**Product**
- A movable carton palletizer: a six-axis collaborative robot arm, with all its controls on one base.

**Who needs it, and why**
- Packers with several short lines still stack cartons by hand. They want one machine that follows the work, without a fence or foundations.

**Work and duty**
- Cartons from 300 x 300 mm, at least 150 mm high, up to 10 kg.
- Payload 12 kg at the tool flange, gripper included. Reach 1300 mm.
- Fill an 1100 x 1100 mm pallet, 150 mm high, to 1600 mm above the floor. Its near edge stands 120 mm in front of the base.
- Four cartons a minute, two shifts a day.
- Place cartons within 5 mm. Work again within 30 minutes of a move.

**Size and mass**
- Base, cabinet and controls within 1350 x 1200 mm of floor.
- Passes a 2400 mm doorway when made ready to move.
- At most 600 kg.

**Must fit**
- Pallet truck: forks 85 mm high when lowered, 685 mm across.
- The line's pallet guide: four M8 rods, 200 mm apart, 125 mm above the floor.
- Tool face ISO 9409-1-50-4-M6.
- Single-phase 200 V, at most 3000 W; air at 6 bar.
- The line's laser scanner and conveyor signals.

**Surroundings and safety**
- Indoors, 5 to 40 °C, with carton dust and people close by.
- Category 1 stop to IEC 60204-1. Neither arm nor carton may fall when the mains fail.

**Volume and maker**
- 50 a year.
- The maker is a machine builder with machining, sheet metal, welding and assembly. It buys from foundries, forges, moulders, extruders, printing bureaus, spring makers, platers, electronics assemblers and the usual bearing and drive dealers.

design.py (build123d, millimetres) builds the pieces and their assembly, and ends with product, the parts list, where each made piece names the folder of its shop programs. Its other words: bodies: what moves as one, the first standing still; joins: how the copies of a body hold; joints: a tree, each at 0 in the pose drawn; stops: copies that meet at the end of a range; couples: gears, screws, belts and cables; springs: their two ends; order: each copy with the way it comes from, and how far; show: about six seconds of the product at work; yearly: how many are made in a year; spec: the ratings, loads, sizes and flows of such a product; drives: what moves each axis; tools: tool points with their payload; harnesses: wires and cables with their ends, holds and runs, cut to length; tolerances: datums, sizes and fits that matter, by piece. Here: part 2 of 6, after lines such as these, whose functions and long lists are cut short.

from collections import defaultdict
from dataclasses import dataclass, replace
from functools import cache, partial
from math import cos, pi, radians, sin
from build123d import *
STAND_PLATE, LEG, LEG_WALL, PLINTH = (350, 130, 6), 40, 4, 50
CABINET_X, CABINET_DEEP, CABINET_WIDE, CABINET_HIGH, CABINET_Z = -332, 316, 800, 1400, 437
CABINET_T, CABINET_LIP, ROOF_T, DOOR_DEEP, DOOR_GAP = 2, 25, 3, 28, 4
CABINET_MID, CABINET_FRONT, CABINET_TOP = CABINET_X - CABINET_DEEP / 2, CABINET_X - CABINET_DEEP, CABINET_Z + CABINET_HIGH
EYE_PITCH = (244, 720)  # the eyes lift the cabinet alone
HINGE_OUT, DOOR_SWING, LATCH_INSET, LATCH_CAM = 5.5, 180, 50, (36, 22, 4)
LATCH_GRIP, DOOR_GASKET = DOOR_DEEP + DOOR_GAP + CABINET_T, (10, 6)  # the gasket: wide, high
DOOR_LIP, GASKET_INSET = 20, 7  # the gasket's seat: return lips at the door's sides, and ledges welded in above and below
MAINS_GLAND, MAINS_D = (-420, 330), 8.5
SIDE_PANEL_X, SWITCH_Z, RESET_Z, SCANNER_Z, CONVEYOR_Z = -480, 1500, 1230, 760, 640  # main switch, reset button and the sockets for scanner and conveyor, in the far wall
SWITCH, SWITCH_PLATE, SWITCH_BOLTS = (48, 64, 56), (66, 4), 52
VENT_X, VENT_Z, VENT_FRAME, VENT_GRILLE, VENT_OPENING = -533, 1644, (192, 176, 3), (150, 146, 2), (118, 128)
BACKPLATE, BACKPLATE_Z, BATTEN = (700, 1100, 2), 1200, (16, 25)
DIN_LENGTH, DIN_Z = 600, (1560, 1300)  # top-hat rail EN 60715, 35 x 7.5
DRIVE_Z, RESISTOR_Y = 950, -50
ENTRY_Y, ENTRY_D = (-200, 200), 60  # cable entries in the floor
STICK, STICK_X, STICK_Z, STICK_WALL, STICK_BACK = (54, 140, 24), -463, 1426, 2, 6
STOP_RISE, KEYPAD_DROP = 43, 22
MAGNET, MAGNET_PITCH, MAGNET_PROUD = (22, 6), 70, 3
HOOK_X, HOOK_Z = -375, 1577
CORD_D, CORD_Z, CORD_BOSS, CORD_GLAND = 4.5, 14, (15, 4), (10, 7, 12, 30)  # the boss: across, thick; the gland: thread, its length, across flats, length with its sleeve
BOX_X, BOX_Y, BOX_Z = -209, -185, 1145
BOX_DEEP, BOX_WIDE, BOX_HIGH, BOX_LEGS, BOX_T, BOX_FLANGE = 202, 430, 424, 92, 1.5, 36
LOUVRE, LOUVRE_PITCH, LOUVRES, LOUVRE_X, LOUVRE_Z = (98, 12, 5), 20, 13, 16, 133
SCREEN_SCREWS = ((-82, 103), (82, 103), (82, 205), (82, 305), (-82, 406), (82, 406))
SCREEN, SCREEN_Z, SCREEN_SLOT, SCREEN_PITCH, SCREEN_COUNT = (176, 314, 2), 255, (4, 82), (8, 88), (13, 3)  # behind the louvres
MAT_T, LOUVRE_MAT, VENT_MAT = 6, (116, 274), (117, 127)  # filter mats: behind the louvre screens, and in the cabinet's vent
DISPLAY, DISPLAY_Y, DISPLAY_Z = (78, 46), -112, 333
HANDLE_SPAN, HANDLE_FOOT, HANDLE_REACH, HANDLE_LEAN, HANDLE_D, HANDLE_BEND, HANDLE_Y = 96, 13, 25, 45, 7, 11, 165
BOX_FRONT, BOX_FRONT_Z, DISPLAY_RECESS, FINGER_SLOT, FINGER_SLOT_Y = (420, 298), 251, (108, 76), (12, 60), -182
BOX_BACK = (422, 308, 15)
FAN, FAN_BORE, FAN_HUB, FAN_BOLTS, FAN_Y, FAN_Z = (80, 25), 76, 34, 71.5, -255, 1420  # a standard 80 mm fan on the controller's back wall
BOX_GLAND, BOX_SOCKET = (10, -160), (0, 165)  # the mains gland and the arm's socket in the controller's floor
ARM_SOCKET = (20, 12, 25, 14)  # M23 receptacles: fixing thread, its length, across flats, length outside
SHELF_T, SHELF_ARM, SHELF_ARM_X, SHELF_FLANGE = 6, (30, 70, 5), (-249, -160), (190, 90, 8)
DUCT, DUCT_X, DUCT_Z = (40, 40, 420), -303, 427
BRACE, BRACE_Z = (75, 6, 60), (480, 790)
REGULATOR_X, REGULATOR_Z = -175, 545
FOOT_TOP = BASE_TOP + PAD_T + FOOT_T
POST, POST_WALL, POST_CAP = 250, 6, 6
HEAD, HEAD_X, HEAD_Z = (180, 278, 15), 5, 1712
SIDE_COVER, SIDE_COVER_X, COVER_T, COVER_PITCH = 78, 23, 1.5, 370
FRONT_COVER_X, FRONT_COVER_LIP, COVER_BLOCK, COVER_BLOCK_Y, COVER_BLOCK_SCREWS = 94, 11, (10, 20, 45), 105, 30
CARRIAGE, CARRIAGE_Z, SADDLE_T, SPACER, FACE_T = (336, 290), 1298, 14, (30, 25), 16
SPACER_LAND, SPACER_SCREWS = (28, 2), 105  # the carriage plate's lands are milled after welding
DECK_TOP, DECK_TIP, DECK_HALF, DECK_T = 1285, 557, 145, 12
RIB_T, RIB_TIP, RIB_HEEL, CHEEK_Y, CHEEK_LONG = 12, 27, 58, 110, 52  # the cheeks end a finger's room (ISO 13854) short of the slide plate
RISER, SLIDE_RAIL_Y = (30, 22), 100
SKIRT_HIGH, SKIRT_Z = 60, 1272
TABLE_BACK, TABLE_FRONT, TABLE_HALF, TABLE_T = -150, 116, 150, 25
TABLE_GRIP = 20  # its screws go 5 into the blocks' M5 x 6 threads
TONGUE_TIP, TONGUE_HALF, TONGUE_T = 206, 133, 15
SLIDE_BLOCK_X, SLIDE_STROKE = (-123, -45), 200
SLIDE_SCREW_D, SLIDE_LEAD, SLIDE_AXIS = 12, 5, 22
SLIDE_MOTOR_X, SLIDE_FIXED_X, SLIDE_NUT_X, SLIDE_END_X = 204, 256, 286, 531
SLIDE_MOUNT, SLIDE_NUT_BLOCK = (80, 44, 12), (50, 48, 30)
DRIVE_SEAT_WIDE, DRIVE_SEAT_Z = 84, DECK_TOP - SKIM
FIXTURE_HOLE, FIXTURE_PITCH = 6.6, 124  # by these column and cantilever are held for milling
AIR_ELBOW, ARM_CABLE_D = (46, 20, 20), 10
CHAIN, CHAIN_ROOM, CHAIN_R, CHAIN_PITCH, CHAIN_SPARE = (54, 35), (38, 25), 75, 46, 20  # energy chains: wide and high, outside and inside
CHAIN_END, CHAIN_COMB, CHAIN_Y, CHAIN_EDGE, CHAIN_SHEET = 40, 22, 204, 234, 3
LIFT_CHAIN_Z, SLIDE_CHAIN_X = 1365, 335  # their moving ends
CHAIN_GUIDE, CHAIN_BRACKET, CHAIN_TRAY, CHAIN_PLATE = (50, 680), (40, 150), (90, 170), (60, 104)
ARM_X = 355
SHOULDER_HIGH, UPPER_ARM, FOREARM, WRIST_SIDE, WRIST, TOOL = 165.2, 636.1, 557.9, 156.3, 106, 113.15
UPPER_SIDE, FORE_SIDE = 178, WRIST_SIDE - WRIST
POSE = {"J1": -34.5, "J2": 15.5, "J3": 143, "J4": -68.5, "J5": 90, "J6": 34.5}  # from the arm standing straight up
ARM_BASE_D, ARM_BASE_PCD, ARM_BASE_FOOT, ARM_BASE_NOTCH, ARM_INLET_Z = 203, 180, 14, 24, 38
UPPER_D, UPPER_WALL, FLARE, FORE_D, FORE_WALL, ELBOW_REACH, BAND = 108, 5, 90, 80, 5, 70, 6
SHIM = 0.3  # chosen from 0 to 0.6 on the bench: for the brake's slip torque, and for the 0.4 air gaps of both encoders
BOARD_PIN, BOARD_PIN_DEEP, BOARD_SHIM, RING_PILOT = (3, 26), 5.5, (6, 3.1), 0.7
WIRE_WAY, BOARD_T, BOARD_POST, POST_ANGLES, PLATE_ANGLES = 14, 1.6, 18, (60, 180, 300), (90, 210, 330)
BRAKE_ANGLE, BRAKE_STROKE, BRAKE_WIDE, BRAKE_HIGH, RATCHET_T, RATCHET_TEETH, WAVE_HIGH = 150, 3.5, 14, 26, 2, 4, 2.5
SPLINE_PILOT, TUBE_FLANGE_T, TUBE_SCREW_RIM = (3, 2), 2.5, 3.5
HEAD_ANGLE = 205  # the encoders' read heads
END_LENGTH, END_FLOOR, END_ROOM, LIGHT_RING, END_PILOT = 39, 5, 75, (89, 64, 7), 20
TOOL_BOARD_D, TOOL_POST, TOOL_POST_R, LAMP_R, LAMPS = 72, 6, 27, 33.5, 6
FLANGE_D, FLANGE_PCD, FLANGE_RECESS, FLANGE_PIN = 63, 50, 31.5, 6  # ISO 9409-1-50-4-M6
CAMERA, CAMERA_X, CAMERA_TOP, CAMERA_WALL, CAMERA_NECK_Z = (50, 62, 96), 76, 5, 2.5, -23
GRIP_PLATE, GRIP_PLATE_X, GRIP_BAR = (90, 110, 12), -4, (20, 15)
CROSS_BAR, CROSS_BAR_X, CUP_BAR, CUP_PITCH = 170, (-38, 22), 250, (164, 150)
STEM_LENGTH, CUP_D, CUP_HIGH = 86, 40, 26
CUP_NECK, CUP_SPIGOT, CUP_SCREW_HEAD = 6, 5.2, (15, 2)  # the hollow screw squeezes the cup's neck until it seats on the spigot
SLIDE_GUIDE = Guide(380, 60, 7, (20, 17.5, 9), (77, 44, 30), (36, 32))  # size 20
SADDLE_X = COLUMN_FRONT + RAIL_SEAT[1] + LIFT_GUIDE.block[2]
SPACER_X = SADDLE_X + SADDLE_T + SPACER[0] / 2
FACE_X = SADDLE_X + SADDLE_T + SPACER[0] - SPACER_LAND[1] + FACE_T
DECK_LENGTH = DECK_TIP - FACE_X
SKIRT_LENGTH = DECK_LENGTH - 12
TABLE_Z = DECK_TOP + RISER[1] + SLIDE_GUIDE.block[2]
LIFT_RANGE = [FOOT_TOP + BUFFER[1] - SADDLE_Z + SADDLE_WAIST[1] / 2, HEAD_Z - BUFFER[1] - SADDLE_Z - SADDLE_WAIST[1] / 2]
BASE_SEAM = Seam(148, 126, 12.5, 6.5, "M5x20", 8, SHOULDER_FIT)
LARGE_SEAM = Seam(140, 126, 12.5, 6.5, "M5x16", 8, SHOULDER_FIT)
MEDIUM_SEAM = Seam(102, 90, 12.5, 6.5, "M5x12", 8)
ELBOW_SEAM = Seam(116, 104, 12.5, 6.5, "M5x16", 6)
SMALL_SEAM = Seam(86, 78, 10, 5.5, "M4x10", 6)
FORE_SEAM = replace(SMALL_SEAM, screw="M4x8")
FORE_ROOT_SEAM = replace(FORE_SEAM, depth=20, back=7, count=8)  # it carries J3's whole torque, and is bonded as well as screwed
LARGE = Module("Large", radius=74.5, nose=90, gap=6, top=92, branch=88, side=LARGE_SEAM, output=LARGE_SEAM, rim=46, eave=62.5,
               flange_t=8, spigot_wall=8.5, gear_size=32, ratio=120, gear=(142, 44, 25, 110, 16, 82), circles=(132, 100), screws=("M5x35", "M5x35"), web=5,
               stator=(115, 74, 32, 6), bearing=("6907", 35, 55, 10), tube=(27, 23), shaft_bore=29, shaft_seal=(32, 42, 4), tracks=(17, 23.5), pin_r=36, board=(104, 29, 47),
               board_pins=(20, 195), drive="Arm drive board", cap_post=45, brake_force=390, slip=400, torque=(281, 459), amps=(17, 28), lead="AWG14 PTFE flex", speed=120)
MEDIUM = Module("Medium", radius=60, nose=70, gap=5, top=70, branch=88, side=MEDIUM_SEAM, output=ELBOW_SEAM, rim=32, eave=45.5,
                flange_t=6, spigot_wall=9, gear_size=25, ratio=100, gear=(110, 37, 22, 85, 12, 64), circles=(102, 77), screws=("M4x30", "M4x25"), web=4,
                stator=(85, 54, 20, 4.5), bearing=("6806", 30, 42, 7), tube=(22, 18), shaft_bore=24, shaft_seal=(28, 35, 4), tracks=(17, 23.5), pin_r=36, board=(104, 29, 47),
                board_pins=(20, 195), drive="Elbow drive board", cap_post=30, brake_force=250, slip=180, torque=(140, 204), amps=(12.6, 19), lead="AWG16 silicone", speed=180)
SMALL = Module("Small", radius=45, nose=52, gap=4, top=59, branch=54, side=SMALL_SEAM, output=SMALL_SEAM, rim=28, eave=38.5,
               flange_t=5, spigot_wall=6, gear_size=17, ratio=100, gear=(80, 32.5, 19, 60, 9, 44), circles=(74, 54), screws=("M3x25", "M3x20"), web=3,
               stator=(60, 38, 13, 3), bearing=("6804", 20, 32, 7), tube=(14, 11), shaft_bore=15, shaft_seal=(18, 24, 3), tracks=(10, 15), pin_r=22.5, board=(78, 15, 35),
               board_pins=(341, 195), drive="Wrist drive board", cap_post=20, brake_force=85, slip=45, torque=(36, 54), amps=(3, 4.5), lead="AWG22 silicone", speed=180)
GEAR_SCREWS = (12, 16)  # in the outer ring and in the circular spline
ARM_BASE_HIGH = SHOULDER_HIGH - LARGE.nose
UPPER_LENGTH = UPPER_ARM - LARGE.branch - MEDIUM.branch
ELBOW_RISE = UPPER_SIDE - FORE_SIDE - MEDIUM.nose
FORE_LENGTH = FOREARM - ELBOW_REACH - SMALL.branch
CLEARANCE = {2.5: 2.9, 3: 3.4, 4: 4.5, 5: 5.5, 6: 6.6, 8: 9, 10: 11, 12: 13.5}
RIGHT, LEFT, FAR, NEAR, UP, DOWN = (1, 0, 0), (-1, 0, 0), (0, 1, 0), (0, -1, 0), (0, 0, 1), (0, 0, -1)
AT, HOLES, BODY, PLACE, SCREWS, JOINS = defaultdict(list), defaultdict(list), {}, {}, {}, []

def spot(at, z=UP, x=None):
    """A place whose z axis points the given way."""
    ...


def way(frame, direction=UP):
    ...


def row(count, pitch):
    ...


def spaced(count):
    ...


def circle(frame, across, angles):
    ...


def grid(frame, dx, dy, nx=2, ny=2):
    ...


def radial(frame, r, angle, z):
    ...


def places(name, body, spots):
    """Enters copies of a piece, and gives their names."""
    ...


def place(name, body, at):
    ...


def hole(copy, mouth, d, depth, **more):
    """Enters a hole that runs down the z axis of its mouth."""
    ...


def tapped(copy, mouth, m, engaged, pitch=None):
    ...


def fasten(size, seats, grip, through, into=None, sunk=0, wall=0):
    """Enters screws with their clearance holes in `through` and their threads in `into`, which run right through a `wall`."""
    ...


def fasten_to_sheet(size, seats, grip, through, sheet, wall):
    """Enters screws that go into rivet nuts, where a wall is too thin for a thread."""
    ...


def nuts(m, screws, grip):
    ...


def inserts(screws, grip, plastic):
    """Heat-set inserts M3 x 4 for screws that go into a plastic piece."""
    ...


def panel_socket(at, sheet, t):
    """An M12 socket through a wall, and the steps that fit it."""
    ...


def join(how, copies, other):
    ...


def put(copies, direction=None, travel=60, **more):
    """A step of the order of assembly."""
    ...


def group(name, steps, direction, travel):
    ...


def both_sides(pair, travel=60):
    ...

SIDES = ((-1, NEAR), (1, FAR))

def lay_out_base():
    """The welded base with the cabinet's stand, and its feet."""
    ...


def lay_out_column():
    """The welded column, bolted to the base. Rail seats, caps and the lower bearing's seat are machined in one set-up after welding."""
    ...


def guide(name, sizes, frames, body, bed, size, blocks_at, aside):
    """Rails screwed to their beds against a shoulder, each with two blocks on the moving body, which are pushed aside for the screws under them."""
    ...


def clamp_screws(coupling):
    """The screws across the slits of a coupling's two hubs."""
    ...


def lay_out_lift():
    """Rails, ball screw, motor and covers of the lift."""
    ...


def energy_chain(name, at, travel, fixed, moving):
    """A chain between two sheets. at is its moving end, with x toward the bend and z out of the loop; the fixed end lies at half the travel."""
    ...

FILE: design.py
def lay_out_slide():
    """The welded cantilever, and the slide on it. Risers, the drive's seat and the lands for the spacers are milled after welding."""
    face = place("Carriage plate", "carriage", spot((FACE_X - FACE_T, 0, CARRIAGE_Z), RIGHT))
    deck = place("Cantilever deck", "carriage", Pos(FACE_X + DECK_LENGTH / 2, 0, DECK_TOP - DECK_T))
    ribs = places("Cantilever rib", "carriage", [spot((FACE_X, s * (DECK_HALF - RIB_T / 2) + RIB_T / 2, DECK_TOP - DECK_T), NEAR) for s, _ in SIDES])
    cheeks = places("Cantilever cheek", "carriage", [spot((FACE_X, s * CHEEK_Y + RIB_T / 2, DECK_TOP), NEAR) for s, _ in SIDES])
    rail_x = DECK_TIP - SLIDE_GUIDE.length / 2
    risers = places("Rail riser", "carriage", [Pos(rail_x, s * SLIDE_RAIL_Y, DECK_TOP) * Rot(0, 0, 90 - 90 * s) for s, _ in SIDES])
    chain_at = Pos(SLIDE_CHAIN_X, CHAIN_Y, TABLE_Z + TABLE_T - CHAIN[1] / 2)
    tray_x, tray_z = SLIDE_CHAIN_X + SLIDE_STROKE / 2 - CHAIN_END - CHAIN_COMB + CHAIN_TRAY[1] / 2, TABLE_Z + TABLE_T - CHAIN[1] - 2 * CHAIN_R - CHAIN_SHEET
    tray = place("Slide chain tray", "carriage", spot((tray_x, DECK_HALF, tray_z), RIGHT))
    for copy, at, apart in ((deck, PLACE[deck] * Pos(0, 0, DECK_T), 240), (face, spot((FACE_X, 0, DECK_TOP - DECK_T), RIGHT, UP), 60)):
        for mouth in grid(at, apart, FIXTURE_PITCH):
            hole(copy, mouth, FIXTURE_HOLE, FACE_T + 0.5)
    join("weld", tray, ribs[1])
    join("weld", [deck] + ribs + cheeks, face)
    join("weld", ribs + cheeks + risers, deck)
    spacer_y = (CARRIAGE[0] - SPACER[1]) / 2
    spacers = places("Carriage spacer", "carriage", [spot((SPACER_X, s * spacer_y, CARRIAGE_Z), RIGHT, (0, 0, s)) for s, _ in SIDES])
    bolts = [bolt for copy in spacers for bolt in fasten("ISO4762 M8x55", grid(PLACE[copy] * Pos(0, 0, SPACER[0] / 2 + FACE_T - SPACER_LAND[1]), 86, 0, 4, 1),
                                                         FACE_X - SADDLE_X - SADDLE_T, [face, copy], "Saddle plate-1", wall=SADDLE_T)]
    steps = [put(spacers, RIGHT), *group("cantilever", [put(face), put(deck, RIGHT), put(ribs, DOWN, 150), put(cheeks, UP, 200), put(risers, UP), put(tray, FAR)], RIGHT, 60), put(bolts, RIGHT, 70)]
    cover = place("Carriage side cover", "carriage", spot((SPACER_X, -CARRIAGE[0] / 2, CARRIAGE_Z), NEAR))
    bracket = place("Lift chain bracket", "carriage", spot((SPACER_X + CHAIN[1] / 2 + CHAIN_SHEET, CARRIAGE[0] / 2, CARRIAGE_Z + SPACER_SCREWS / 2 + 10), DOWN, LEFT))
    steps += [put(cover, NEAR), put(fasten("ISO7380 M5x12", grid(PLACE[cover] * Pos(0, 0, COVER_T), 0, SPACER_SCREWS, 1, 3), COVER_T, [cover], spacers[0]), NEAR), put(bracket, FAR),
              put(fasten("ISO7380 M5x12", [spot((SPACER_X, CARRIAGE[0] / 2 + CHAIN_SHEET, CARRIAGE_Z + z), FAR) for z in (0, SPACER_SCREWS)], CHAIN_SHEET, [bracket], spacers[1]), FAR)]
    frames = [Pos(rail_x, s * SLIDE_RAIL_Y, DECK_TOP + RISER[1]) for s, _ in SIDES]
    blocks, more = guide("Slide", SLIDE_GUIDE, frames, "table", risers, "ISO4762 M5x16", [ARM_X - rail_x + x for x in SLIDE_BLOCK_X], [SLIDE_STROKE, 0, 0])

    def on_axis(x):
        return spot((x, 0, DRIVE_SEAT_Z + SLIDE_AXIS), RIGHT)

    mount = place("Slide motor mount", "carriage", on_axis(SLIDE_MOTOR_X))
    motor = [place("Slide motor", "carriage", PLACE[mount]), place("Slide motor rotor", "slide screw", PLACE[mount])]
    coupling = place("Slide coupling", "slide screw", on_axis(SLIDE_MOTOR_X + 14))
    screw, lock = place("Slide ball screw", "slide screw", on_axis(SLIDE_FIXED_X)), place("Slide lock nut", "slide screw", on_axis(SLIDE_FIXED_X - 7))
    fixed = [place("Slide fixed bearing housing", "carriage", PLACE[screw]), place("Slide fixed bearing ring", "slide screw", PLACE[screw])]
    free = [place("Slide end bearing housing", "carriage", on_axis(SLIDE_END_X)), place("Slide end bearing ring", "slide screw", on_axis(SLIDE_END_X))]
    buffers = places("Slide buffer", "carriage", [on_axis(SLIDE_NUT_X - 5), on_axis(SLIDE_END_X - 5)])
    nut, block = place("Slide ball nut", "table", on_axis(SLIDE_NUT_X)), place("Slide nut bracket", "table", on_axis(SLIDE_NUT_X + 10))
    join("clamp", [screw, motor[1]], coupling)
    join("press", free[1], screw)
    join("glue", buffers[0], fixed[0])
    join("glue", buffers[1], free[0])
    nut_screws = fasten("ISO4762 M4x12", circle(PLACE[nut] * spot((0, 0, 4.5), DOWN), 34, (30, 150, 210, 330)), 5.5, [nut], block, sunk=4.5)
    motor_screws = fasten("ISO4762 M4x12", circle(PLACE[mount] * spot((0, 0, -5), DOWN), 46, spaced(4)), 5, motor[:1], mount, wall=SLIDE_MOUNT[2])
    drive = [put([screw, nut]), put(block, RIGHT, 300), put(nut_screws, LEFT), put(buffers[0], LEFT, 80), put(fixed, LEFT, 80), put(lock, LEFT), put(coupling, LEFT),
             put(buffers[1], RIGHT), put(free, RIGHT), *group("slide motor", [put(mount), put(motor, LEFT), put(motor_screws, LEFT, 90)], LEFT, 40), clamp_screws(coupling)]
    feet = fasten("ISO4762 M5x55", grid(Pos(SLIDE_MOTOR_X + SLIDE_MOUNT[2] / 2, 0, DRIVE_SEAT_Z + SLIDE_MOUNT[1]), 0, 64, 1, 2), SLIDE_MOUNT[1], [mount], deck, wall=DECK_T)
    for copy, x in ((fixed[0], SLIDE_FIXED_X + 12.5), (free[0], SLIDE_END_X + 10)):
        feet += fasten("ISO4762 M5x35", grid(Pos(x, 0, DRIVE_SEAT_Z + 26), 0, 46, 1, 2), 26, [copy], deck, sunk=6.5, wall=DECK_T)
    steps += [*more, {"group": "slide drive", "steps": drive}, put("@slide drive", path=[[0, 0, 3], [30, 0, 0], [0, 0, 200]]), put(feet, UP, 80)]

    for name, x, y, out, count in [("Slide side skirt", DECK_TIP - SKIRT_LENGTH / 2, s * DECK_HALF, out, 3) for s, out in SIDES] + [("Slide end skirt", DECK_TIP, 0, RIGHT, 2)]:
        skirt = place(name, "carriage", spot((x, y, SKIRT_Z + SKIRT_HIGH / 2), out, Vector(UP).cross(Vector(out))))
        seats = grid(PLACE[skirt] * Pos(0, DECK_TOP - DECK_T / 2 - SKIRT_Z - SKIRT_HIGH / 2, COVER_T), 170, 0, count, 1)
        steps += [put(skirt, out, 20), put(fasten("ISO7380 M4x8", seats, COVER_T, [skirt], deck), out, 20)]
    table = place("Slide plate", "table", Pos(ARM_X, 0, TABLE_Z))
    screws = fasten("ISO4762 M5x30", grid(Pos(SLIDE_NUT_X + 30, 0, TABLE_Z + TABLE_GRIP), 0, 36, 1, 2), TABLE_GRIP, [table], block, sunk=TABLE_T - TABLE_GRIP)
    for copy in blocks:
        screws += fasten("ISO4762 M5x25", grid(PLACE[copy] * Pos(0, 0, SLIDE_GUIDE.block[2] + TABLE_GRIP), *SLIDE_GUIDE.bolts), TABLE_GRIP, [table], copy, sunk=TABLE_T - TABLE_GRIP)
    elbow = place("Air elbow", "table", Pos(ARM_X + TONGUE_TIP - 60, TONGUE_HALF - 25, TABLE_Z + TONGUE_T))
    screws += fasten("ISO4762 M5x12", grid(PLACE[elbow] * Pos(0, 0, 4), AIR_ELBOW[0] - 12, 0, 2, 1), 4, [elbow], table, wall=TONGUE_T)
    steps += [put(table, UP, 150), put(elbow, UP), put(screws, UP)]
    plate_x, plate_z = SLIDE_CHAIN_X - CHAIN_PLATE[0] / 2, TABLE_Z + TABLE_T
    plate = place("Slide chain plate", "table", Pos(plate_x, CHAIN_EDGE - CHAIN_PLATE[1] / 2, plate_z))
    steps += [put(plate, UP), put(fasten("ISO7380 M5x12", grid(Pos(plate_x, TABLE_HALF - 11, plate_z + CHAIN_SHEET), 40, 0, 2, 1), CHAIN_SHEET, [plate], table), UP)]
    return (steps + energy_chain("Lift", spot((SPACER_X, CHAIN_Y, LIFT_CHAIN_Z), RIGHT, UP), LIFT_RANGE, "Lift chain guide-1", bracket)
            + energy_chain("Slide", chain_at, (0, SLIDE_STROKE), tray, plate))


def seam_screws(seam, mouth, socket, spigot, wall):
    """The radial screws of a seam; mouth is the middle of the socket's face, looking out."""
    seats = [radial(mouth, seam.outer / 2 - 0.2, a, -seam.back) for a in spaced(seam.count)]
    screws = fasten("ISO10642 " + seam.screw, seats, (seam.outer - seam.bore) / 2 - 0.2, [socket], spigot, sunk=0.2, wall=wall)
    return [put(screw, way(PLACE[screw]), 25) for screw in screws]


def branch_mouth(axis):
    j, at = JOINTS[axis][:2]
    return at * spot((j.branch, 0, 0), RIGHT, UP)


def lay_out_joint(axis, mouth):
    """One joint as it is built on the bench; mouth is the socket that takes its output flange."""
    j, at, case, driven = JOINTS[axis]
    rotor, up, down, out, own = f"{axis} rotor", way(at), way(at, DOWN), mouth * Pos(0, 0, j.nose), PARTS[axis]

    def part(name, body, z=0, frame=at):
        own[name] = place(f"{j.name} {name}", body, frame * Pos(0, 0, z))
        return own[name]

    housing, flange = part("housing", case), part("output flange", driven, -j.nose, out)
    gear = [part("flexspline", case, j.gear_z), part("crossed roller outer ring", case, j.gear_z), part("crossed roller inner ring", driven, j.gear_z, out),
            part("circular spline", driven, j.gear_z, out), part("wave generator", rotor, j.gear_z)]
    gear_screws = fasten("ISO4762 " + j.screws[0], circle(at * spot((0, 0, j.gear_seat - j.gear[2]), DOWN), j.circles[0], spaced(GEAR_SCREWS[0])), j.gear[2], gear[:2], housing)
    flange_screws = fasten("ISO4762 " + j.screws[1], circle(mouth * Rot(180, 0, 0), j.circles[1], spaced(GEAR_SCREWS[1])), j.flange_t + j.gear[4], [flange, gear[3]], gear[2])
    tube, seal = part("cable tube", driven, -j.nose, out), part("output seal", driven, -j.nose, out)
    shaft_seal = part("shaft seal", driven, j.gear_z - j.shaft_seal[2], out)
    tube_screws = fasten("ISO7380 M3x6" if j is SMALL else "ISO7380 M3x8", circle(mouth * spot((0, 0, -TUBE_FLANGE_T), DOWN), j.tube_circle, POST_ANGLES), TUBE_FLANGE_T, [tube], flange, wall=j.flange_t)
    stator, magnets, shaft = part("stator", case, j.stator_z), part("rotor", rotor, j.stator_z), part("motor shaft", rotor)
    front, rear = ([part("bearing inner ring", rotor, z), part("bearing outer ring", case, z)] for z in (j.front_z, j.rear_z))
    plate = part("bearing plate", case, j.deck)
    plate_screws = fasten("ISO4762 M3x20" if j is LARGE else "ISO4762 M3x14", circle(at * Pos(0, 0, j.plate_top), j.stator[0] / 2 + j.pilot, PLATE_ANGLES), j.plate_top - j.deck, [plate], housing)
    disc = part("brake friction disc", rotor, j.rear_z + j.bearing[3])
    ratchet, washer, collar = part("brake ratchet", f"{axis} ratchet", j.ratchet_z), part("brake wave spring", rotor, j.ratchet_z + RATCHET_T), part("brake collar", rotor, j.ratchet_z)
    brake_shim, ring_shim = part("brake shim", rotor, j.ratchet_z + RATCHET_T + WAVE_HIGH), part("encoder shim", driven, j.ring_z, out)
    for mouth_at in circle(at * Pos(0, 0, j.shaft_top), 2 * j.tracks[1] - 7, (0, 180)):
        hole(collar, mouth_at, 1.5, 2.5)  # for a pin spanner
    motor_ring, output_ring = part("motor encoder ring", rotor, j.shaft_top - RING_PILOT), part("output encoder ring", driven, j.ring_z + SHIM, out)

    brake_at = at * Rot(0, 0, BRAKE_ANGLE) * Pos(j.pin_r, 0, j.plate_top)
    for name, body, z in (("Brake bracket", case, 0), ("Brake solenoid", case, BRAKE_HIGH), ("Brake plunger", f"{axis} brake", BRAKE_HIGH),
                          ("Brake catch pin", f"{axis} brake", 9), ("Brake spring", case, SPRING_Z)):
        own[name] = place(name, body, brake_at * Pos(0, 0, z))
    tapped(own["Brake bracket"], PLACE[own["Brake solenoid"]], 8, 4, pitch=1)
    brake_screws = fasten("ISO4762 M3x30", grid(brake_at * Pos(9.5, 0, BRAKE_HIGH), 0, 7, 1, 2), BRAKE_HIGH, [own["Brake bracket"]], plate, wall=9)

    board = own["board"] = place(j.drive, case, at * Pos(0, 0, j.board_z))
    heads = [place(name, case, PLACE[board] * Rot(0, 0, HEAD_ANGLE) * Pos(r, 0)) for name, r in zip(("Output encoder head", "Motor encoder head"), j.tracks)]
    posts = places("Board standoff", case, circle(at * Pos(0, 0, j.plate_top), 2 * j.board[2], POST_ANGLES))
    cap_posts = places(f"{j.name} cap standoff", case, circle(at * Pos(0, 0, j.board_z + BOARD_T), 2 * j.board[2], POST_ANGLES))
    own["cap standoff"] = cap_posts[2]
    for post in posts:
        tapped(plate, PLACE[post], 3, 9)
    # two dowels hold the board's read heads over their tracks; its shims are chosen with a depth gauge, from the standoffs to the rings
    post_shims = places("Board shim", case, [PLACE[post] * Pos(0, 0, BOARD_POST) for post in posts])
    pins = places("Board pin", case, circle(at * Pos(0, 0, j.plate_top - BOARD_PIN_DEEP), 2 * j.board[2], j.board_pins))
    for pin in pins:
        hole(plate, PLACE[pin] * Pos(0, 0, BOARD_PIN_DEEP), BOARD_PIN[0], 11, ream=True)
    cap, trim, gasket = part("cap", case), part("trim ring", case), part("cap gasket", case)
    cap_screws = fasten("ISO7380 M3x8", circle(at * Pos(0, 0, j.cap_seat + 3), 2 * j.board[2], POST_ANGLES), 3, [cap], sunk=j.top - j.cap_seat - 3)

    for how, a, b in (("glue", stator, housing), ("glue", magnets, shaft), ("press", seal, flange), ("press", [gear[4], front[0], rear[0]], shaft),
                      ("glue", motor_ring, collar), ("press", output_ring, tube), ("press", own["Brake catch pin"], own["Brake plunger"]),
                      ("press", shaft_seal, flange), ("press", plate, housing), ("press", pins, plate), ("solder", heads, board), ("glue", [cap, gasket], trim)):
        join(how, a, b)
    far = j.top + j.nose
    # the wave generator is pressed on while the shaft's top stands on the anvil; then the rest of the gear is slipped over it
    bench = [put(housing), put(stator, up, far), *group(f"{axis} shaft", [put(shaft), put(magnets, up, far), put(front, down), put(rear, up)], up, far),
             *group(f"{axis} plate", [put(plate), put(pins, up)], up, far), put(plate_screws, up, far), put(gear[4], down), put(gear[:4], down), put(gear_screws, down),
             *group(f"{axis} output", [put(flange), put(shaft_seal, up), put(tube, down, far), put(tube_screws, down), put(seal, up, far)], down, far), put(flange_screws, down),
             *[put(copies, up, far) for copies in (disc, ratchet, washer, brake_shim, collar, motor_ring, ring_shim, output_ring, own["Brake bracket"], brake_screws, posts, post_shims)],
             *group(f"{axis} board", [put(board), put(heads, down)], up, far), put(cap_posts, up, far),
             *group(f"{axis} solenoid", [put([own["Brake solenoid"], own["Brake plunger"]]), put(own["Brake spring"], down), put(own["Brake catch pin"], down)], up, far)]
    return bench, [*group(f"{axis} cap", [put(cap), put(trim, down), put(gasket, down)], up, 80), put(cap_screws, up, 20)]


def lay_out_arm():
    """Base, joints and links, from the slide plate to the wrist; the caps go on after the wiring."""
    base = place("Arm base", "table", ARM)
    bolts = fasten("ISO4762 M10x35", circle(ARM * Pos(0, 0, ARM_BASE_FOOT), ARM_BASE_PCD, spaced(4)), ARM_BASE_FOOT, [base], "Slide plate-1", wall=TABLE_T)
    inlet = place("Arm inlet", "table", radial(ARM, ARM_INLET_R, 180, ARM_INLET_Z))
    tapped(base, PLACE[inlet], ARM_SOCKET[0], 30, pitch=1.5)
    upper, elbow, fore = place("Upper arm", "upper arm", branch_mouth("J2")), place("Elbow", "forearm", ELBOW), place("Forearm", "forearm", FORE_MOUTH)
    end = place("End module", "tool", END)
    join("glue", fore, elbow)
    mouths = {"J1": ARM * Pos(0, 0, ARM_BASE_HIGH), "J2": branch_mouth("J1"), "J3": ELBOW * Pos(0, 0, ELBOW_RISE), "J4": branch_mouth("J5"), "J5": branch_mouth("J6"), "J6": END}
    built = {axis: lay_out_joint(axis, mouth) for axis, mouth in mouths.items()}

    def on_flange(axis, seam, socket):
        return seam_screws(seam, mouths[axis], socket, PARTS[axis]["output flange"], JOINTS[axis][0].spigot_wall)

    def on_tube(axis, seam, tube, wall):
        return seam_screws(seam, branch_mouth(axis), PARTS[axis]["housing"], tube, wall)

    def bring(axis, direction):
        return group(f"{axis} module", built[axis][0], direction, 30)

    def dress(tube, bands, name, spots):
        along, steps = way(PLACE[tube]), []
        join("press", bands, tube)
        for at in spots:
            clamp, strap = place(f"{name} hose clamp", BODY[tube], at), place(f"{name} clamp strap", BODY[tube], at)
            join("tie", strap, tube)
            join("tie", strap, clamp)
            steps += [put(clamp, way(at, RIGHT), 20), put(strap, in_place="tied")]
        return [put(bands[0], along, 500), *steps, put(bands[1], along)]

    upper_bands = [place("Shoulder seam band", "upper arm", PLACE[upper]), place("Elbow seam band", "upper arm", PLACE[upper] * Pos(0, 0, UPPER_LENGTH - BAND))]
    fore_bands = places("Forearm seam band", "forearm", [FORE_MOUTH, FORE_MOUTH * Pos(0, 0, FORE_LENGTH - BAND)])
    steps = [put(base, UP), put(bolts, UP, 90), put(inlet, LEFT, 20),
             *bring("J1", UP), *on_flange("J1", BASE_SEAM, base),
             *bring("J2", way(mouths["J2"])), *on_flange("J2", LARGE_SEAM, PARTS["J1"]["housing"]),
             put(upper, way(PLACE[upper])), *on_tube("J2", LARGE_SEAM, upper, LARGE.spigot_wall), *dress(upper, upper_bands, "Upper arm", UPPER_CLAMPS),
             *bring("J3", way(PLACE[upper])), *on_tube("J3", MEDIUM_SEAM, upper, 7),
             put(elbow, way(ELBOW, DOWN)), *on_flange("J3", ELBOW_SEAM, elbow),
             put(fore, way(FORE_MOUTH)), *seam_screws(FORE_ROOT_SEAM, FORE_MOUTH, elbow, fore, 4), *dress(fore, fore_bands, "Forearm", FORE_CLAMPS),
             *bring("J4", way(FORE_MOUTH)), *on_tube("J4", FORE_SEAM, fore, 4),
             *bring("J5", way(mouths["J4"], DOWN)), *on_flange("J4", SMALL_SEAM, PARTS["J5"]["housing"]),
             *bring("J6", way(mouths["J5"], DOWN)), *on_flange("J5", SMALL_SEAM, PARTS["J6"]["housing"]),
             *group("end module", lay_out_end_module(), DOWN, 30), *on_flange("J6", SMALL_SEAM, end)]
    return steps + lay_out_camera(), [step for axis in JOINTS for step in built[axis][1]]


def lay_out_end_module():
    end, floor = "End module-1", END * Pos(0, 0, END_FLOOR - END_LENGTH)
    ring, flange = place("Light ring", "tool", END * Pos(0, 0, -END_LENGTH - LIGHT_RING[2])), place("Tool flange", "tool", FLANGE)
    join("glue", ring, end)  # clear silicone, which also closes the lamps' holes
    screws = fasten("ISO7380 M5x12", circle(floor, 36, spaced(6)), END_FLOOR, [end], flange)
    posts = places("Tool board standoff", "tool", circle(floor, 2 * TOOL_POST_R, POST_ANGLES))
    for post in posts:
        tapped(end, PLACE[post], 3, END_FLOOR)
    for lamp in circle(floor, 2 * LAMP_R, spaced(LAMPS)):
        hole(end, lamp, 5, END_FLOOR + 0.5)
    board = place("Tool board", "tool", floor * Pos(0, 0, TOOL_POST))
    board_screws = fasten("ISO7380 M3x6", circle(PLACE[board] * Pos(0, 0, BOARD_T), 2 * TOOL_POST_R, POST_ANGLES), BOARD_T, [board])
    fittings = [place(name, "tool", radial(END, SMALL_SEAM.outer / 2, angle, -18)) for name, angle in (("Tool socket", 235), ("Guide button", 270))]
    for copy in fittings:
        tapped(end, PLACE[copy], 8, 6, pitch=1)
    return [put(flange), put(ring, UP), put(end, UP), put(screws, UP), put(posts, UP), put(board, UP), put(board_screws, UP), *[put(copy, way(PLACE[copy]), 20) for copy in fittings]]


def lay_out_camera():
    at = END * Pos(CAMERA_X, 0, CAMERA_TOP - CAMERA[2])
    back, cover, camera = place("Camera housing", "tool", at), place("Camera cover", "tool", at), place("Camera", "tool", at)
    neck = END * spot((CAMERA_X - CAMERA[0] / 2 + 4, 0, CAMERA_NECK_Z), RIGHT)
    grip = CAMERA_X - CAMERA[0] / 2 + 4 - SMALL_SEAM.outer / 2
    screws = fasten("ISO4762 M3x16", grid(neck, 0, 15, 1, 2), grip, [back], "End module-1", wall=6)
    hole(back, neck, 4.8, grip + 7)
    hole("End module-1", neck * Pos(0, 0, -grip), 7, 7)
    mounts = fasten("ISO7380 M3x8", grid(at * spot((-7, 0, 36), RIGHT), 38, 0, 2, 1), 2, [camera])
    lid = fasten("ISO7380 M3x8", grid(at * spot((2, 0, 60), RIGHT), 46, 0, 2, 1), 2, [cover], sunk=CAMERA[0] / 2)
    return [put(copies, way(at, RIGHT)) for copies in (back, inserts(mounts + lid, 2, back), screws, camera, mounts, cover, lid)]


def lay_out_gripper():
    under = FLANGE * Pos(0, 0, -GRIP_PLATE[2])
    plate = place("Gripper plate", "tool", under)
    pin = place("Flange pin", "tool", FLANGE * Pos(FLANGE_PCD / 2, 0, -10))
    hole(plate, FLANGE * Pos(FLANGE_PCD / 2, 0), FLANGE_PIN, GRIP_PLATE[2] + 2, ream=True)
    hole("Tool flange-1", FLANGE * spot((FLANGE_PCD / 2, 0, 0), DOWN), FLANGE_PIN, 8, ream=True)
    join("press", pin, plate)
    bolts = fasten("ISO4762 M6x12", circle(FLANGE * spot((0, 0, -5), DOWN), FLANGE_PCD, spaced(4)), 5, [plate], "Tool flange-1", sunk=GRIP_PLATE[2] - 5)
    crosses = places("Gripper cross bar", "tool", [under * Pos(x, 0, -GRIP_BAR[1] / 2) * Rot(0, 0, 90) for x in CROSS_BAR_X])
    bars = places("Gripper cup bar", "tool", [under * Pos(0, y, -1.5 * GRIP_BAR[1]) for y in row(2, CUP_PITCH[1])])
    upper, lower, stems = [], [], []
    for cross, x in zip(crosses, CROSS_BAR_X):
        upper += fasten("ISO4762 M5x25", grid(under * spot((x, 0, -GRIP_BAR[1]), DOWN), 0, 90, 1, 2), GRIP_BAR[1], [cross], plate, wall=GRIP_PLATE[2])
        for bar in bars:
            lower += fasten("ISO4762 M6x25", [PLACE[bar] * spot((x, 0, -GRIP_BAR[1] / 2), DOWN)], GRIP_BAR[1], [bar], cross, wall=GRIP_BAR[1])
    for bar, turn in zip(bars, (90, -90)):
        for x in row(2, CUP_PITCH[0]):
            stems.append(place("Cup stem", "tool", PLACE[bar] * Pos(x, 0, -GRIP_BAR[1] / 2) * Rot(0, 0, turn * (1.5 if x > 0 else 0.5))))
            tapped(bar, PLACE[stems[-1]] * Rot(180, 0, 0), 10, GRIP_BAR[1])
    cups = places("Suction cup", "tool", [PLACE[stem] * Pos(0, 0, -STEM_LENGTH) for stem in stems])
    cup_screws = places("Cup screw", "tool", [PLACE[cup] * spot((0, 0, -CUP_SPIGOT), DOWN) for cup in cups])
    for cup, stem in zip(cups, stems):
        join("press", cup, stem)
    ejector = place("Vacuum ejector", "tool", under * spot((CROSS_BAR_X[0], 0, -GRIP_BAR[1]), DOWN))
    mounts = fasten("ISO4762 M4x25", grid(PLACE[ejector] * Pos(0, 0, 18), 0, 54, 1, 2), 18, [ejector], crosses[0], wall=GRIP_BAR[1])
    return [*group("gripper plate", [put(plate), put(pin, UP)], DOWN, 60), *[put(copies, DOWN) for copies in (bolts, crosses, upper, bars, lower, ejector, mounts, stems, cups, cup_screws)]]


def hang(name, at, sheet, wall):
    """A unit that is screwed to a sheet by its two ears."""
    unit = place(name, "frame", at)
    screws = fasten_to_sheet("ISO7380 M4x12", grid(at * Pos(0, 0, 3), WALL_UNITS[name][0] + 12, 0, 2, 1), 3, [unit], sheet, wall)
    return [put(unit, way(at), 400), put(screws, way(at), 400)]

def lay_out_side_panel(shell):
    """Main switch, reset button and the sockets for the line's laser scanner and conveyor."""
    switch_at, reset_at, *sockets = (spot((SIDE_PANEL_X, CABINET_WIDE / 2, z), FAR, LEFT) for z in (SWITCH_Z, RESET_Z, SCANNER_Z, CONVEYOR_Z))
    switch, plate, handle = (place(name, "frame", switch_at) for name in ("Main switch", "Main switch plate", "Main switch handle"))
    screws = fasten("ISO7380 M4x12", grid(switch_at * Pos(0, 0, SWITCH_PLATE[1]), 0, SWITCH_BOLTS, 1, 2), SWITCH_PLATE[1] + CABINET_T, [plate, shell], switch)
    reset, nut = place("Reset button", "frame", reset_at), place("Reset button nut", "frame", reset_at * spot((0, 0, -CABINET_T), DOWN))
    hole(shell, switch_at, 10, CABINET_T + 0.5)
    hole(shell, reset_at, 22.4, CABINET_T + 0.5)
    return [put(switch, NEAR), put(plate, FAR), put(screws, FAR), put(handle, FAR), put(reset, FAR), put(nut, NEAR), *[step for at in sockets for step in panel_socket(at, shell, CABINET_T)]]


def lay_out_cabinet():
    """The cabinet with its switchgear; the door goes on after the wiring."""
    middle = CABINET_Z + CABINET_HIGH / 2
    shell = place("Cabinet shell", "frame", Pos(CABINET_X, 0, middle))
    floor, roof = place("Cabinet floor", "frame", Pos(CABINET_MID, 0, CABINET_Z)), place("Cabinet roof", "frame", Pos(CABINET_MID, 0, CABINET_TOP - ROOF_T))
    battens = places("Cabinet batten", "frame", [spot((CABINET_X - CABINET_T - BATTEN[0] / 2, s * (BACKPLATE[0] / 2 - 20), BACKPLATE_Z), LEFT, UP) for s, _ in SIDES])
    sills = places("Cabinet sill", "frame", [spot((CABINET_FRONT, 0, middle + z), RIGHT) for z in row(2, CABINET_HIGH - ROOF_T - CABINET_LIP)])
    join("weld", [floor, roof] + battens, shell)
    join("weld", sills[0], floor)
    join("weld", sills[1], roof)
    eyes = places("Lifting eye", "frame", grid(Pos(CABINET_MID, 0, CABINET_TOP), *EYE_PITCH))
    for eye in eyes:
        hole(roof, PLACE[eye], CLEARANCE[12], ROOF_T + 0.5)
    grommets = places("Cabinet grommet", "frame", [PLACE[floor] * Pos(0, y) for y in ENTRY_Y])
    join("snap", grommets, floor)
    vent_at = spot((VENT_X, -CABINET_WIDE / 2, VENT_Z), NEAR)
    frame, grille = place("Vent frame", "frame", vent_at), place("Vent grille", "frame", vent_at * Pos(0, 0, VENT_FRAME[2]))
    vent_mat = place("Vent filter mat", "frame", PLACE[grille] * Pos(0, 0, -MAT_T))
    join("glue", vent_mat, grille)
    vent_screws = fasten_to_sheet("ISO7380 M4x12", grid(PLACE[grille], VENT_FRAME[0] - 20, 0, 2, 1), VENT_FRAME[2], [frame], shell, CABINET_T)
    vent_screws += fasten_to_sheet("ISO7380 M4x16", grid(PLACE[grille] * Pos(0, 0, VENT_GRILLE[2]), VENT_GRILLE[0] - 16, 0, 2, 1), VENT_FRAME[2] + VENT_GRILLE[2], [grille, frame], shell, CABINET_T)
    gland, gland_nut = place("Mains gland", "frame", spot((*MAINS_GLAND, CABINET_Z), DOWN)), place("Mains gland nut", "frame", Pos(*MAINS_GLAND, CABINET_Z + ROOF_T))
    hole(floor, PLACE[gland_nut], 20.5, ROOF_T + 0.5)
    box = [put(shell), put(battens, LEFT, 400), put(floor, DOWN), put(roof, UP), put(sills, LEFT), put(eyes, UP), put(nuts(12, eyes, ROOF_T), DOWN, 30), put(grommets, DOWN),
           put(gland, DOWN), put(gland_nut, UP), put(frame, NEAR), *group("vent grille", [put(grille), put(vent_mat, FAR)], NEAR, 60), put(vent_screws, NEAR)]
    feet = [s for k in (1, 2) for s in fasten_to_sheet("ISO4762 M8x20", grid(PLACE[f"Plinth rail-{k}"] * Pos(0, 0, PLINTH / 2 + ROOF_T), 600, 0, 2, 1), ROOF_T, [floor], f"Plinth rail-{k}", LEG_WALL)]
    steps = [*group("cabinet", box, UP, 1500), put(feet, path=[[0, 0, 50], [-350, 0, 0]])]

    for s, out in SIDES:
        for z in BRACE_Z:
            brace = place("Cabinet brace", "frame", spot((CABINET_X, s * POST / 2, z), (0, 0, s)))
            bolt = fasten("ISO7380 M6x8", [spot((CABINET_X - CABINET_T, s * (POST / 2 + 55), z), LEFT)], CABINET_T, [shell], brace, wall=BRACE[1])
            screw = fasten("ISO4762 M6x12", [spot((CABINET_X + 60, s * (POST / 2 + BRACE[1]), z), out)], BRACE[1], [brace], "Post-1", wall=POST_WALL)
            steps += [put(brace, out, 100), put(screw, out, 30), put(bolt, LEFT, 400)]

    plate = place("Backplate", "frame", spot((PANEL_X + BACKPLATE[2], 0, BACKPLATE_Z), LEFT))
    screws = [s for copy in battens for s in fasten("ISO4762 M6x12", grid(PLACE[copy] * Pos(0, 0, BATTEN[0] / 2 + BACKPLATE[2]), BACKPLATE[1] - 60, 0, 2, 1), BACKPLATE[2], [plate], copy, wall=BATTEN[0])]
    steps += [put(plate, LEFT, 400), put(screws, LEFT, 400)]
    for z in DIN_Z:
        rail = place("DIN rail", "frame", spot((PANEL_X, 0, z), LEFT, NEAR))
        units = [place(name, "frame", spot((PANEL_X, y, z), LEFT, NEAR)) for name, (ys, level, _) in SWITCHGEAR.items() if level == z for y in ys]
        join("snap", units, rail)
        steps += [put(rail, LEFT, 400), put(fasten_to_sheet("ISO7380 M4x10", grid(PLACE[rail] * Pos(0, 0, 1), DIN_LENGTH / 2 - 20, 0, 3, 1), 1, [rail], plate, BACKPLATE[2]), LEFT, 400), put(units, LEFT, 400)]
    for name, (y, size) in SERVO_DRIVES.items():
        drive = place(name, "frame", spot((PANEL_X, y, DRIVE_Z), LEFT, NEAR))
        steps += [put(drive, LEFT, 400), put(fasten_to_sheet("ISO7380 M4x12", grid(PLACE[drive] * Pos(0, 0, 3), 0, size[1] + 16, 1, 2), 3, [drive], plate, BACKPLATE[2]), LEFT, 400)]
    steps += hang("Braking resistor", spot((PANEL_X, RESISTOR_Y, DRIVE_Z), LEFT, NEAR), plate, BACKPLATE[2])
    return steps + hang("Mains terminal", spot((PANEL_X, *MAINS_TERMINAL), LEFT, NEAR), plate, BACKPLATE[2]) + lay_out_side_panel(shell)


def lay_out_door():
    """The cabinet's door on three hinges; two cams turn behind the shell's lip and hold it against its gasket."""
    middle = CABINET_Z + CABINET_HIGH / 2
    at = spot((CABINET_FRONT - DOOR_GAP - DOOR_DEEP, 0, middle), RIGHT)
    door, gasket = place("Cabinet door", "door", at), place("Door gasket", "door", at)
    ledges = places("Door ledge", "door", grid(at * Pos(0, 0, DOOR_DEEP - CABINET_T), 0, CABINET_HIGH - DOOR_LIP - CABINET_T, 1, 2))
    join("weld", ledges, door)
    join("glue", [door] + ledges, gasket)
    bench = [put(door), put(ledges, RIGHT), put(gasket, RIGHT)]
    for k, z in enumerate(row(2, 800), 1):
        seat = at * spot((LATCH_INSET - CABINET_WIDE / 2, z, 0), DOWN)
        latch, cam = [place("Door latch", "door", seat), place("Door latch knob", f"latch {k}", seat)], place("Door latch cam", f"latch {k}", seat)
        nut = place("Door latch nut", "door", seat * spot((0, 0, -CABINET_T), DOWN))
        hole(door, seat, 22.4, CABINET_T + 0.5)
        screw = fasten("ISO7380 M5x10", [seat * spot((0, 0, -LATCH_GRIP - LATCH_CAM[2]), DOWN)], LATCH_CAM[2], latch[1:], latch[1])
        bench += [put(latch, LEFT), put(nut, RIGHT), put(cam, RIGHT, 10), put(screw, RIGHT, 20)]
    pivots = [Pos(CABINET_FRONT - DOOR_GAP / 2, CABINET_WIDE / 2, middle + z) for z in row(3, 550)]
    leaves, screws = [], []
    for name, x, sheet in (("Hinge frame leaf", 14, "Cabinet shell-1"), ("Hinge door leaf", -14, door)):
        for leaf in places(name, BODY[sheet], pivots):
            leaves.append(leaf)
            screws += fasten_to_sheet("ISO7380 M4x12", grid(PLACE[leaf] * spot((x, 3, 0), FAR), 0, 36, 1, 2), 3, [leaf], sheet, CABINET_T)
    return [{"group": "door", "steps": bench}, put("@door", path=[[0, 15, 0], [-60, 0, 0]]), *[put(leaves[k::3], FAR) for k in range(3)], put(screws, FAR)]


def lay_out_controller():
    """The shelf, the arm's controller on it, the hand control, the duct and the air supply; the hood goes on after the wiring."""
    shelf = place("Shelf", "frame", Pos(BOX_X, BOX_Y, BOX_Z - SHELF_T))
    flange = place("Shelf flange", "frame", spot((sum(SHELF_ARM_X) / 2 + 10, -POST / 2, BOX_Z - SHELF_T - SHELF_FLANGE[1] / 2), NEAR))
    arms = places("Shelf arm", "frame", [spot((x, -POST / 2 - SHELF_FLANGE[2], BOX_Z - SHELF_T - SHELF_ARM[1] / 2), NEAR, DOWN) for x in SHELF_ARM_X])
    join("weld", arms + [flange], shelf)
    join("weld", arms, flange)
    bolts = fasten("ISO4762 M6x14", grid(PLACE[flange] * Pos(0, -5, SHELF_FLANGE[2]), SHELF_FLANGE[0] - 30, 46), SHELF_FLANGE[2], [flange], "Post-1", wall=POST_WALL)
    tops = fasten("ISO4762 M6x12", grid(Pos(BOX_X, -50, BOX_Z), 120, 0, 2, 1), SHELF_T, [shelf], "Post cap-1", wall=POST_CAP)
    steps = [*group("shelf", [put(shelf), put(flange, DOWN), put(arms, DOWN, 100)], NEAR, 450), put(bolts, NEAR, 30), put(tops, UP)]

    at = Pos(BOX_X, BOX_Y, BOX_Z)
    ends = places("Controller end", "frame", [at * spot((0, s * (BOX_WIDE / 2 - BOX_T), 0), out, (-s, 0, 0)) for s, out in SIDES])
    tray, hood = place("Controller tray", "frame", at * spot((0, 0, BOX_LEGS), NEAR)), place("Controller hood", "frame", at * spot((0, 0, BOX_HIGH), NEAR))
    join("weld", ends, tray)
    feet = [s for (side, _), end in zip(SIDES, ends) for s in fasten("ISO7380 M4x6", grid(at * Pos(0, side * (BOX_WIDE / 2 - 16), BOX_T), 130, 0, 2, 1), BOX_T, [end], shelf, wall=SHELF_T)]
    cover = place("Controller back cover", "frame", at * Pos(BOX_T - BOX_DEEP / 2, 0, BOX_LEGS + BOX_BACK[1] / 2))
    join("weld", ends, cover)
    inside = [put(tray), *both_sides(ends), put(cover, LEFT)]
    for (side, out), end in zip(SIDES, ends):
        screen = place("Louvre screen", "frame", PLACE[end] * Pos(0, SCREEN_Z, -SCREEN[2]))
        screws = fasten("ISO7380 M3x6", [PLACE[end] * Pos(x, z, BOX_T) for x, z in SCREEN_SCREWS], BOX_T, [end], screen, wall=SCREEN[2])
        mat = place("Louvre filter mat", "frame", PLACE[screen] * Pos(LOUVRE_X, 0, -MAT_T))
        join("glue", mat, screen)
        inside += [put(screen, path=[[0, -side * 50, 0], [0, 0, 400]]), put(screws, out), put(mat, path=[[0, -side * 50, 0], [0, 0, 400]])]
    for name, (x, size) in CONTROLLER_UNITS.items():
        unit = place(name, "frame", at * Pos(x, 0, BOX_LEGS + BOX_T))
        inside += [put(unit, UP, 350), put(fasten("ISO7380 M4x8", grid(at * spot((x, 0, BOX_LEGS), DOWN), size[0] - 20, size[1] - 40), BOX_T, [tray], unit), DOWN, 30)]
    for name, y in WALL_UNIT_Y.items():
        inside += hang(name, spot((BOX_WALL_X, y, WALL_UNIT_Z), RIGHT), tray, BOX_T)
    # the fan draws air in through the louvres of both ends, and blows it out behind the back cover
    fan_at = spot((BOX_WALL_X, FAN_Y, FAN_Z), RIGHT)
    fan = [place("Controller fan", "frame", fan_at), place("Controller fan rotor", "frame", fan_at)]
    fan_screws = fasten_to_sheet("ISO4762 M4x35", grid(fan_at * Pos(0, 0, FAN[1]), FAN_BOLTS, FAN_BOLTS), FAN[1], fan[:1], tray, BOX_T)
    inside += [put(copies, path=[[50, 0, 0], [0, 0, 250]]) for copies in (fan, fan_screws)]
    for name, (x, y) in (("Mains gland", BOX_GLAND), ("Arm socket", BOX_SOCKET)):
        entry, nut = place(name, "frame", at * spot((x, y, BOX_LEGS), DOWN)), place(f"{name} nut", "frame", at * Pos(x, y, BOX_LEGS + BOX_T))
        hole(tray, PLACE[nut], 20.5, BOX_T + 0.5)
        inside += [put(entry, DOWN, 30), put(nut, UP, 30)]
    steps += [*group("controller", inside, UP, 800), put(feet[:2], path=[[0, 0, 45], [0, -40, 0]]), put(feet[2:], path=[[0, 0, 45], [0, 40, 0]])]

    handles = places("Controller handle", "frame", [at * spot((0, s * HANDLE_Y, BOX_HIGH), UP, (s, 0, 0)) for s, _ in SIDES])
    handle_screws = [s for copy in handles for s in fasten("ISO7380 M4x8", grid(PLACE[copy] * spot((0, 0, -BOX_T), DOWN), HANDLE_SPAN, 0, 2, 1), BOX_T, [hood], copy)]
    display = place("Controller display", "frame", at * spot((BOX_DEEP / 2, DISPLAY_Y, DISPLAY_Z), RIGHT))
    join("glue", display, hood)
    closing = group("hood", [put(hood), put(handles, UP), put(handle_screws, DOWN), put(display, RIGHT)], UP, 400)
    front = place("Controller front", "frame", at * spot((BOX_DEEP / 2, 0, BOX_FRONT_Z), RIGHT))
    closing.append(put(front, RIGHT, 10))
    for (side, _), end in zip(SIDES, ends):
        seats = grid(at * spot((BOX_DEEP / 2 + BOX_T, side * (BOX_WIDE - BOX_FLANGE) / 2, (BOX_HIGH + BOX_LEGS) / 2), RIGHT), 0, 240, 1, 2)
        closing.append(put(fasten_to_sheet("ISO7380 M4x12", seats, 2 * BOX_T, [front, hood], end, BOX_T), RIGHT, 20))
        seats = grid(at * Pos(0, side * (BOX_WIDE / 2 - 16), BOX_HIGH), 130, 0, 2, 1)  # these take the pull of the handles
        closing.append(put(fasten_to_sheet("ISO7380 M4x12", seats, BOX_T, [hood], end, BOX_T), UP, 20))

    duct = place("Slotted duct", "frame", Pos(DUCT_X, -POST / 2 - BRACE[1], DUCT_Z))
    duct_screws = [s for k, z in enumerate(BRACE_Z) for s in fasten("ISO7380 M4x6", [spot((DUCT_X, -POST / 2 - BRACE[1] - 2, z), NEAR)], 2, [duct], f"Cabinet brace-{k + 1}", wall=BRACE[1])]
    lid = place("Duct lid", "frame", PLACE[duct])
    join("snap", lid, duct)
    regulator = place("Filter regulator", "frame", Pos(REGULATOR_X, -POST / 2, REGULATOR_Z))
    mounts = fasten("ISO7380 M5x8", grid(PLACE[regulator] * spot((0, -2, 30), NEAR), 64, 0, 2, 1), 2, [regulator], "Post-1", wall=POST_WALL)
    steps += [put([duct, regulator], NEAR, 10), put(duct_screws + mounts, NEAR)]

    stick_at = spot((STICK_X, -CABINET_WIDE / 2 - MAGNET_PROUD, STICK_Z), NEAR)
    back, case = place("Hand control back", "frame", stick_at), place("Hand control case", "frame", stick_at)
    magnets = places("Hand control magnet", "frame", grid(stick_at * Pos(0, 0, -MAGNET_PROUD), 0, MAGNET_PITCH, 1, 2))
    floor = STICK_BACK + MAGNET_PROUD - MAGNET[1]
    magnet_screws = [s for copy in magnets for s in fasten("ISO7380 M4x6", [PLACE[copy] * Pos(0, 0, MAGNET[1] + floor)], floor, [back])]
    stop_at = stick_at * Pos(0, STOP_RISE, STICK[2])
    stop = [place("Stop button body", "frame", stop_at), place("Stop button", "frame", stop_at)]
    ring = place("Stop button nut", "frame", stop_at * spot((0, 0, -STICK_WALL), DOWN))
    keypad = place("Hand control keypad", "frame", stick_at * Pos(0, -KEYPAD_DROP, STICK[2]))
    screws = fasten("ISO7380 M3x10", grid(stick_at * spot((0, 0, 2), DOWN), STICK[0] - 14, 0, 2, 1), STICK_BACK - 2, [back], sunk=2)
    hook = place("Cord hook", "frame", spot((HOOK_X, -CABINET_WIDE / 2, HOOK_Z), NEAR))
    gland = place("Cord gland", "frame", stick_at * spot((0, STICK[1] / 2, CORD_Z), FAR))
    gland_nut = place("Cord gland nut", "frame", PLACE[gland] * spot((0, 0, -CORD_BOSS[1]), DOWN))
    join("glue", keypad, case)
    join("magnet", magnets, "Cabinet shell-1")
    join("glue", hook, "Cabinet shell-1")
    steps += [*group("hand control", [put(case), put(inserts(screws, STICK_BACK - 2, case), FAR), put(gland, UP, 20), put(gland_nut, DOWN, 20),
                                      put(stop, NEAR), put(ring, FAR), put(keypad, NEAR),
                                      *group("hand control back", [put(back), put(magnets, FAR), put(magnet_screws, NEAR)], FAR, 60), put(screws, FAR)], NEAR, 60), put(hook, NEAR)]
    return steps, closing + [put(lid, NEAR, 10)]


LIFT_RAIL_Z = (FOOT_TOP + HEAD_Z) / 2
COVER_BLOCK_X = FRONT_COVER_X - COVER_T - COVER_BLOCK[0] / 2
PANEL_X = CABINET_X - CABINET_T - BATTEN[0] - BACKPLATE[2]
ARM_INLET_R = 97
SPRING_Z, SPRING = 16.5, (0.3, 5, 5.5, 11)  # the brake's spring: wire, outside, fitted, free
# y of each copy, rail, and wide, high, deep
SWITCHGEAR = {"Breaker": ((220,), DIN_Z[0], (36, 85, 75)), "Terminal block": ((90,), DIN_Z[0], (110, 60, 48)), "Contactor": ((-60, -180), DIN_Z[0], (45, 80, 90)),
              "Control supply": ((200,), DIN_Z[1], (68, 125, 115)), "Logic controller": ((20,), DIN_Z[1], (150, 100, 80)), "Safety relay": ((-180,), DIN_Z[1], (110, 100, 115))}
SERVO_DRIVES = {"Lift servo drive": (-200, (65, 180, 170)), "Slide servo drive": (120, (45, 180, 170))}
CONTROLLER_UNITS = {"Arm power supply": (-48, (64, 260, 130)), "Arm computer": (40, (76, 250, 190))}
WALL_UNITS = {"Arm fuse": (36, 24, 26), "Shunt regulator": (110, 70, 32), "Mains terminal": (36, 40, 30), "Braking resistor": (60, 165, 30)}
WALL_UNIT_Y, WALL_UNIT_Z, MAINS_TERMINAL = {"Arm fuse": -70, "Shunt regulator": BOX_Y}, 1505, (205, 750)
BOX_WALL_X = BOX_X - BOX_DEEP / 2 + 3 * BOX_T

ARM = Pos(ARM_X, 0, TABLE_Z + TABLE_T)
SHOULDER = ARM * Pos(0, 0, SHOULDER_HIGH) * Rot(0, 0, POSE["J1"])
UPPER = SHOULDER * Rot(0, POSE["J2"], 0)
FORE = UPPER * Pos(0, 0, UPPER_ARM) * Rot(0, POSE["J3"], 0)
WRIST_1 = FORE * Pos(0, WRIST_SIDE, FOREARM) * Rot(0, POSE["J4"], 0)
WRIST_2 = WRIST_1 * Pos(0, 0, WRIST) * Rot(0, 0, -POSE["J5"])
ELBOW = FORE * spot((0, FORE_SIDE, 0), FAR, UP)
FORE_MOUTH = ELBOW * spot((ELBOW_REACH, 0, 0), RIGHT, UP)
# size, place, the body that carries the housing, the body that carries the output flange
JOINTS = {"J1": (LARGE, SHOULDER * spot((0, 0, 0), UP, FAR), "shoulder", "table"),
          "J2": (LARGE, UPPER * spot((0, UPPER_SIDE, 0), FAR, UP), "upper arm", "shoulder"),
          "J3": (MEDIUM, UPPER * spot((0, UPPER_SIDE, UPPER_ARM), FAR, DOWN), "upper arm", "forearm"),
          "J4": (SMALL, FORE * spot((0, FORE_SIDE, FOREARM), NEAR, DOWN), "forearm", "wrist 1"),
          "J5": (SMALL, WRIST_1 * spot((0, 0, 0), DOWN, NEAR), "wrist 1", "wrist 2"),
          "J6": (SMALL, WRIST_2 * spot((0, 0, 0), NEAR, DOWN), "wrist 2", "tool")}
END = JOINTS["J6"][1] * Pos(0, 0, -SMALL.nose) * Rot(0, 0, 180 + POSE["J6"])
FLANGE = END * Pos(0, 0, SMALL.nose - TOOL)
UPPER_CLAMPS = [UPPER * Pos(0, UPPER_SIDE, z) * Rot(0, 0, turn) for z, turn in ((200, -80), (462, -140))]
FORE_CLAMPS = [FORE * Pos(0, FORE_SIDE, z) * Rot(0, 0, 165) for z in (170, 425)]
PARTS = defaultdict(dict)

ORDER = lay_out_base() + lay_out_column() + lay_out_lift() + lay_out_slide()
ARM_STEPS, CAP_STEPS = lay_out_arm()
ORDER += ARM_STEPS + lay_out_gripper()
CABINET_STEPS, DOOR_STEPS = lay_out_cabinet(), lay_out_door()
CONTROLLER_STEPS, HOOD_STEPS = lay_out_controller()
ORDER += CABINET_STEPS + CONTROLLER_STEPS
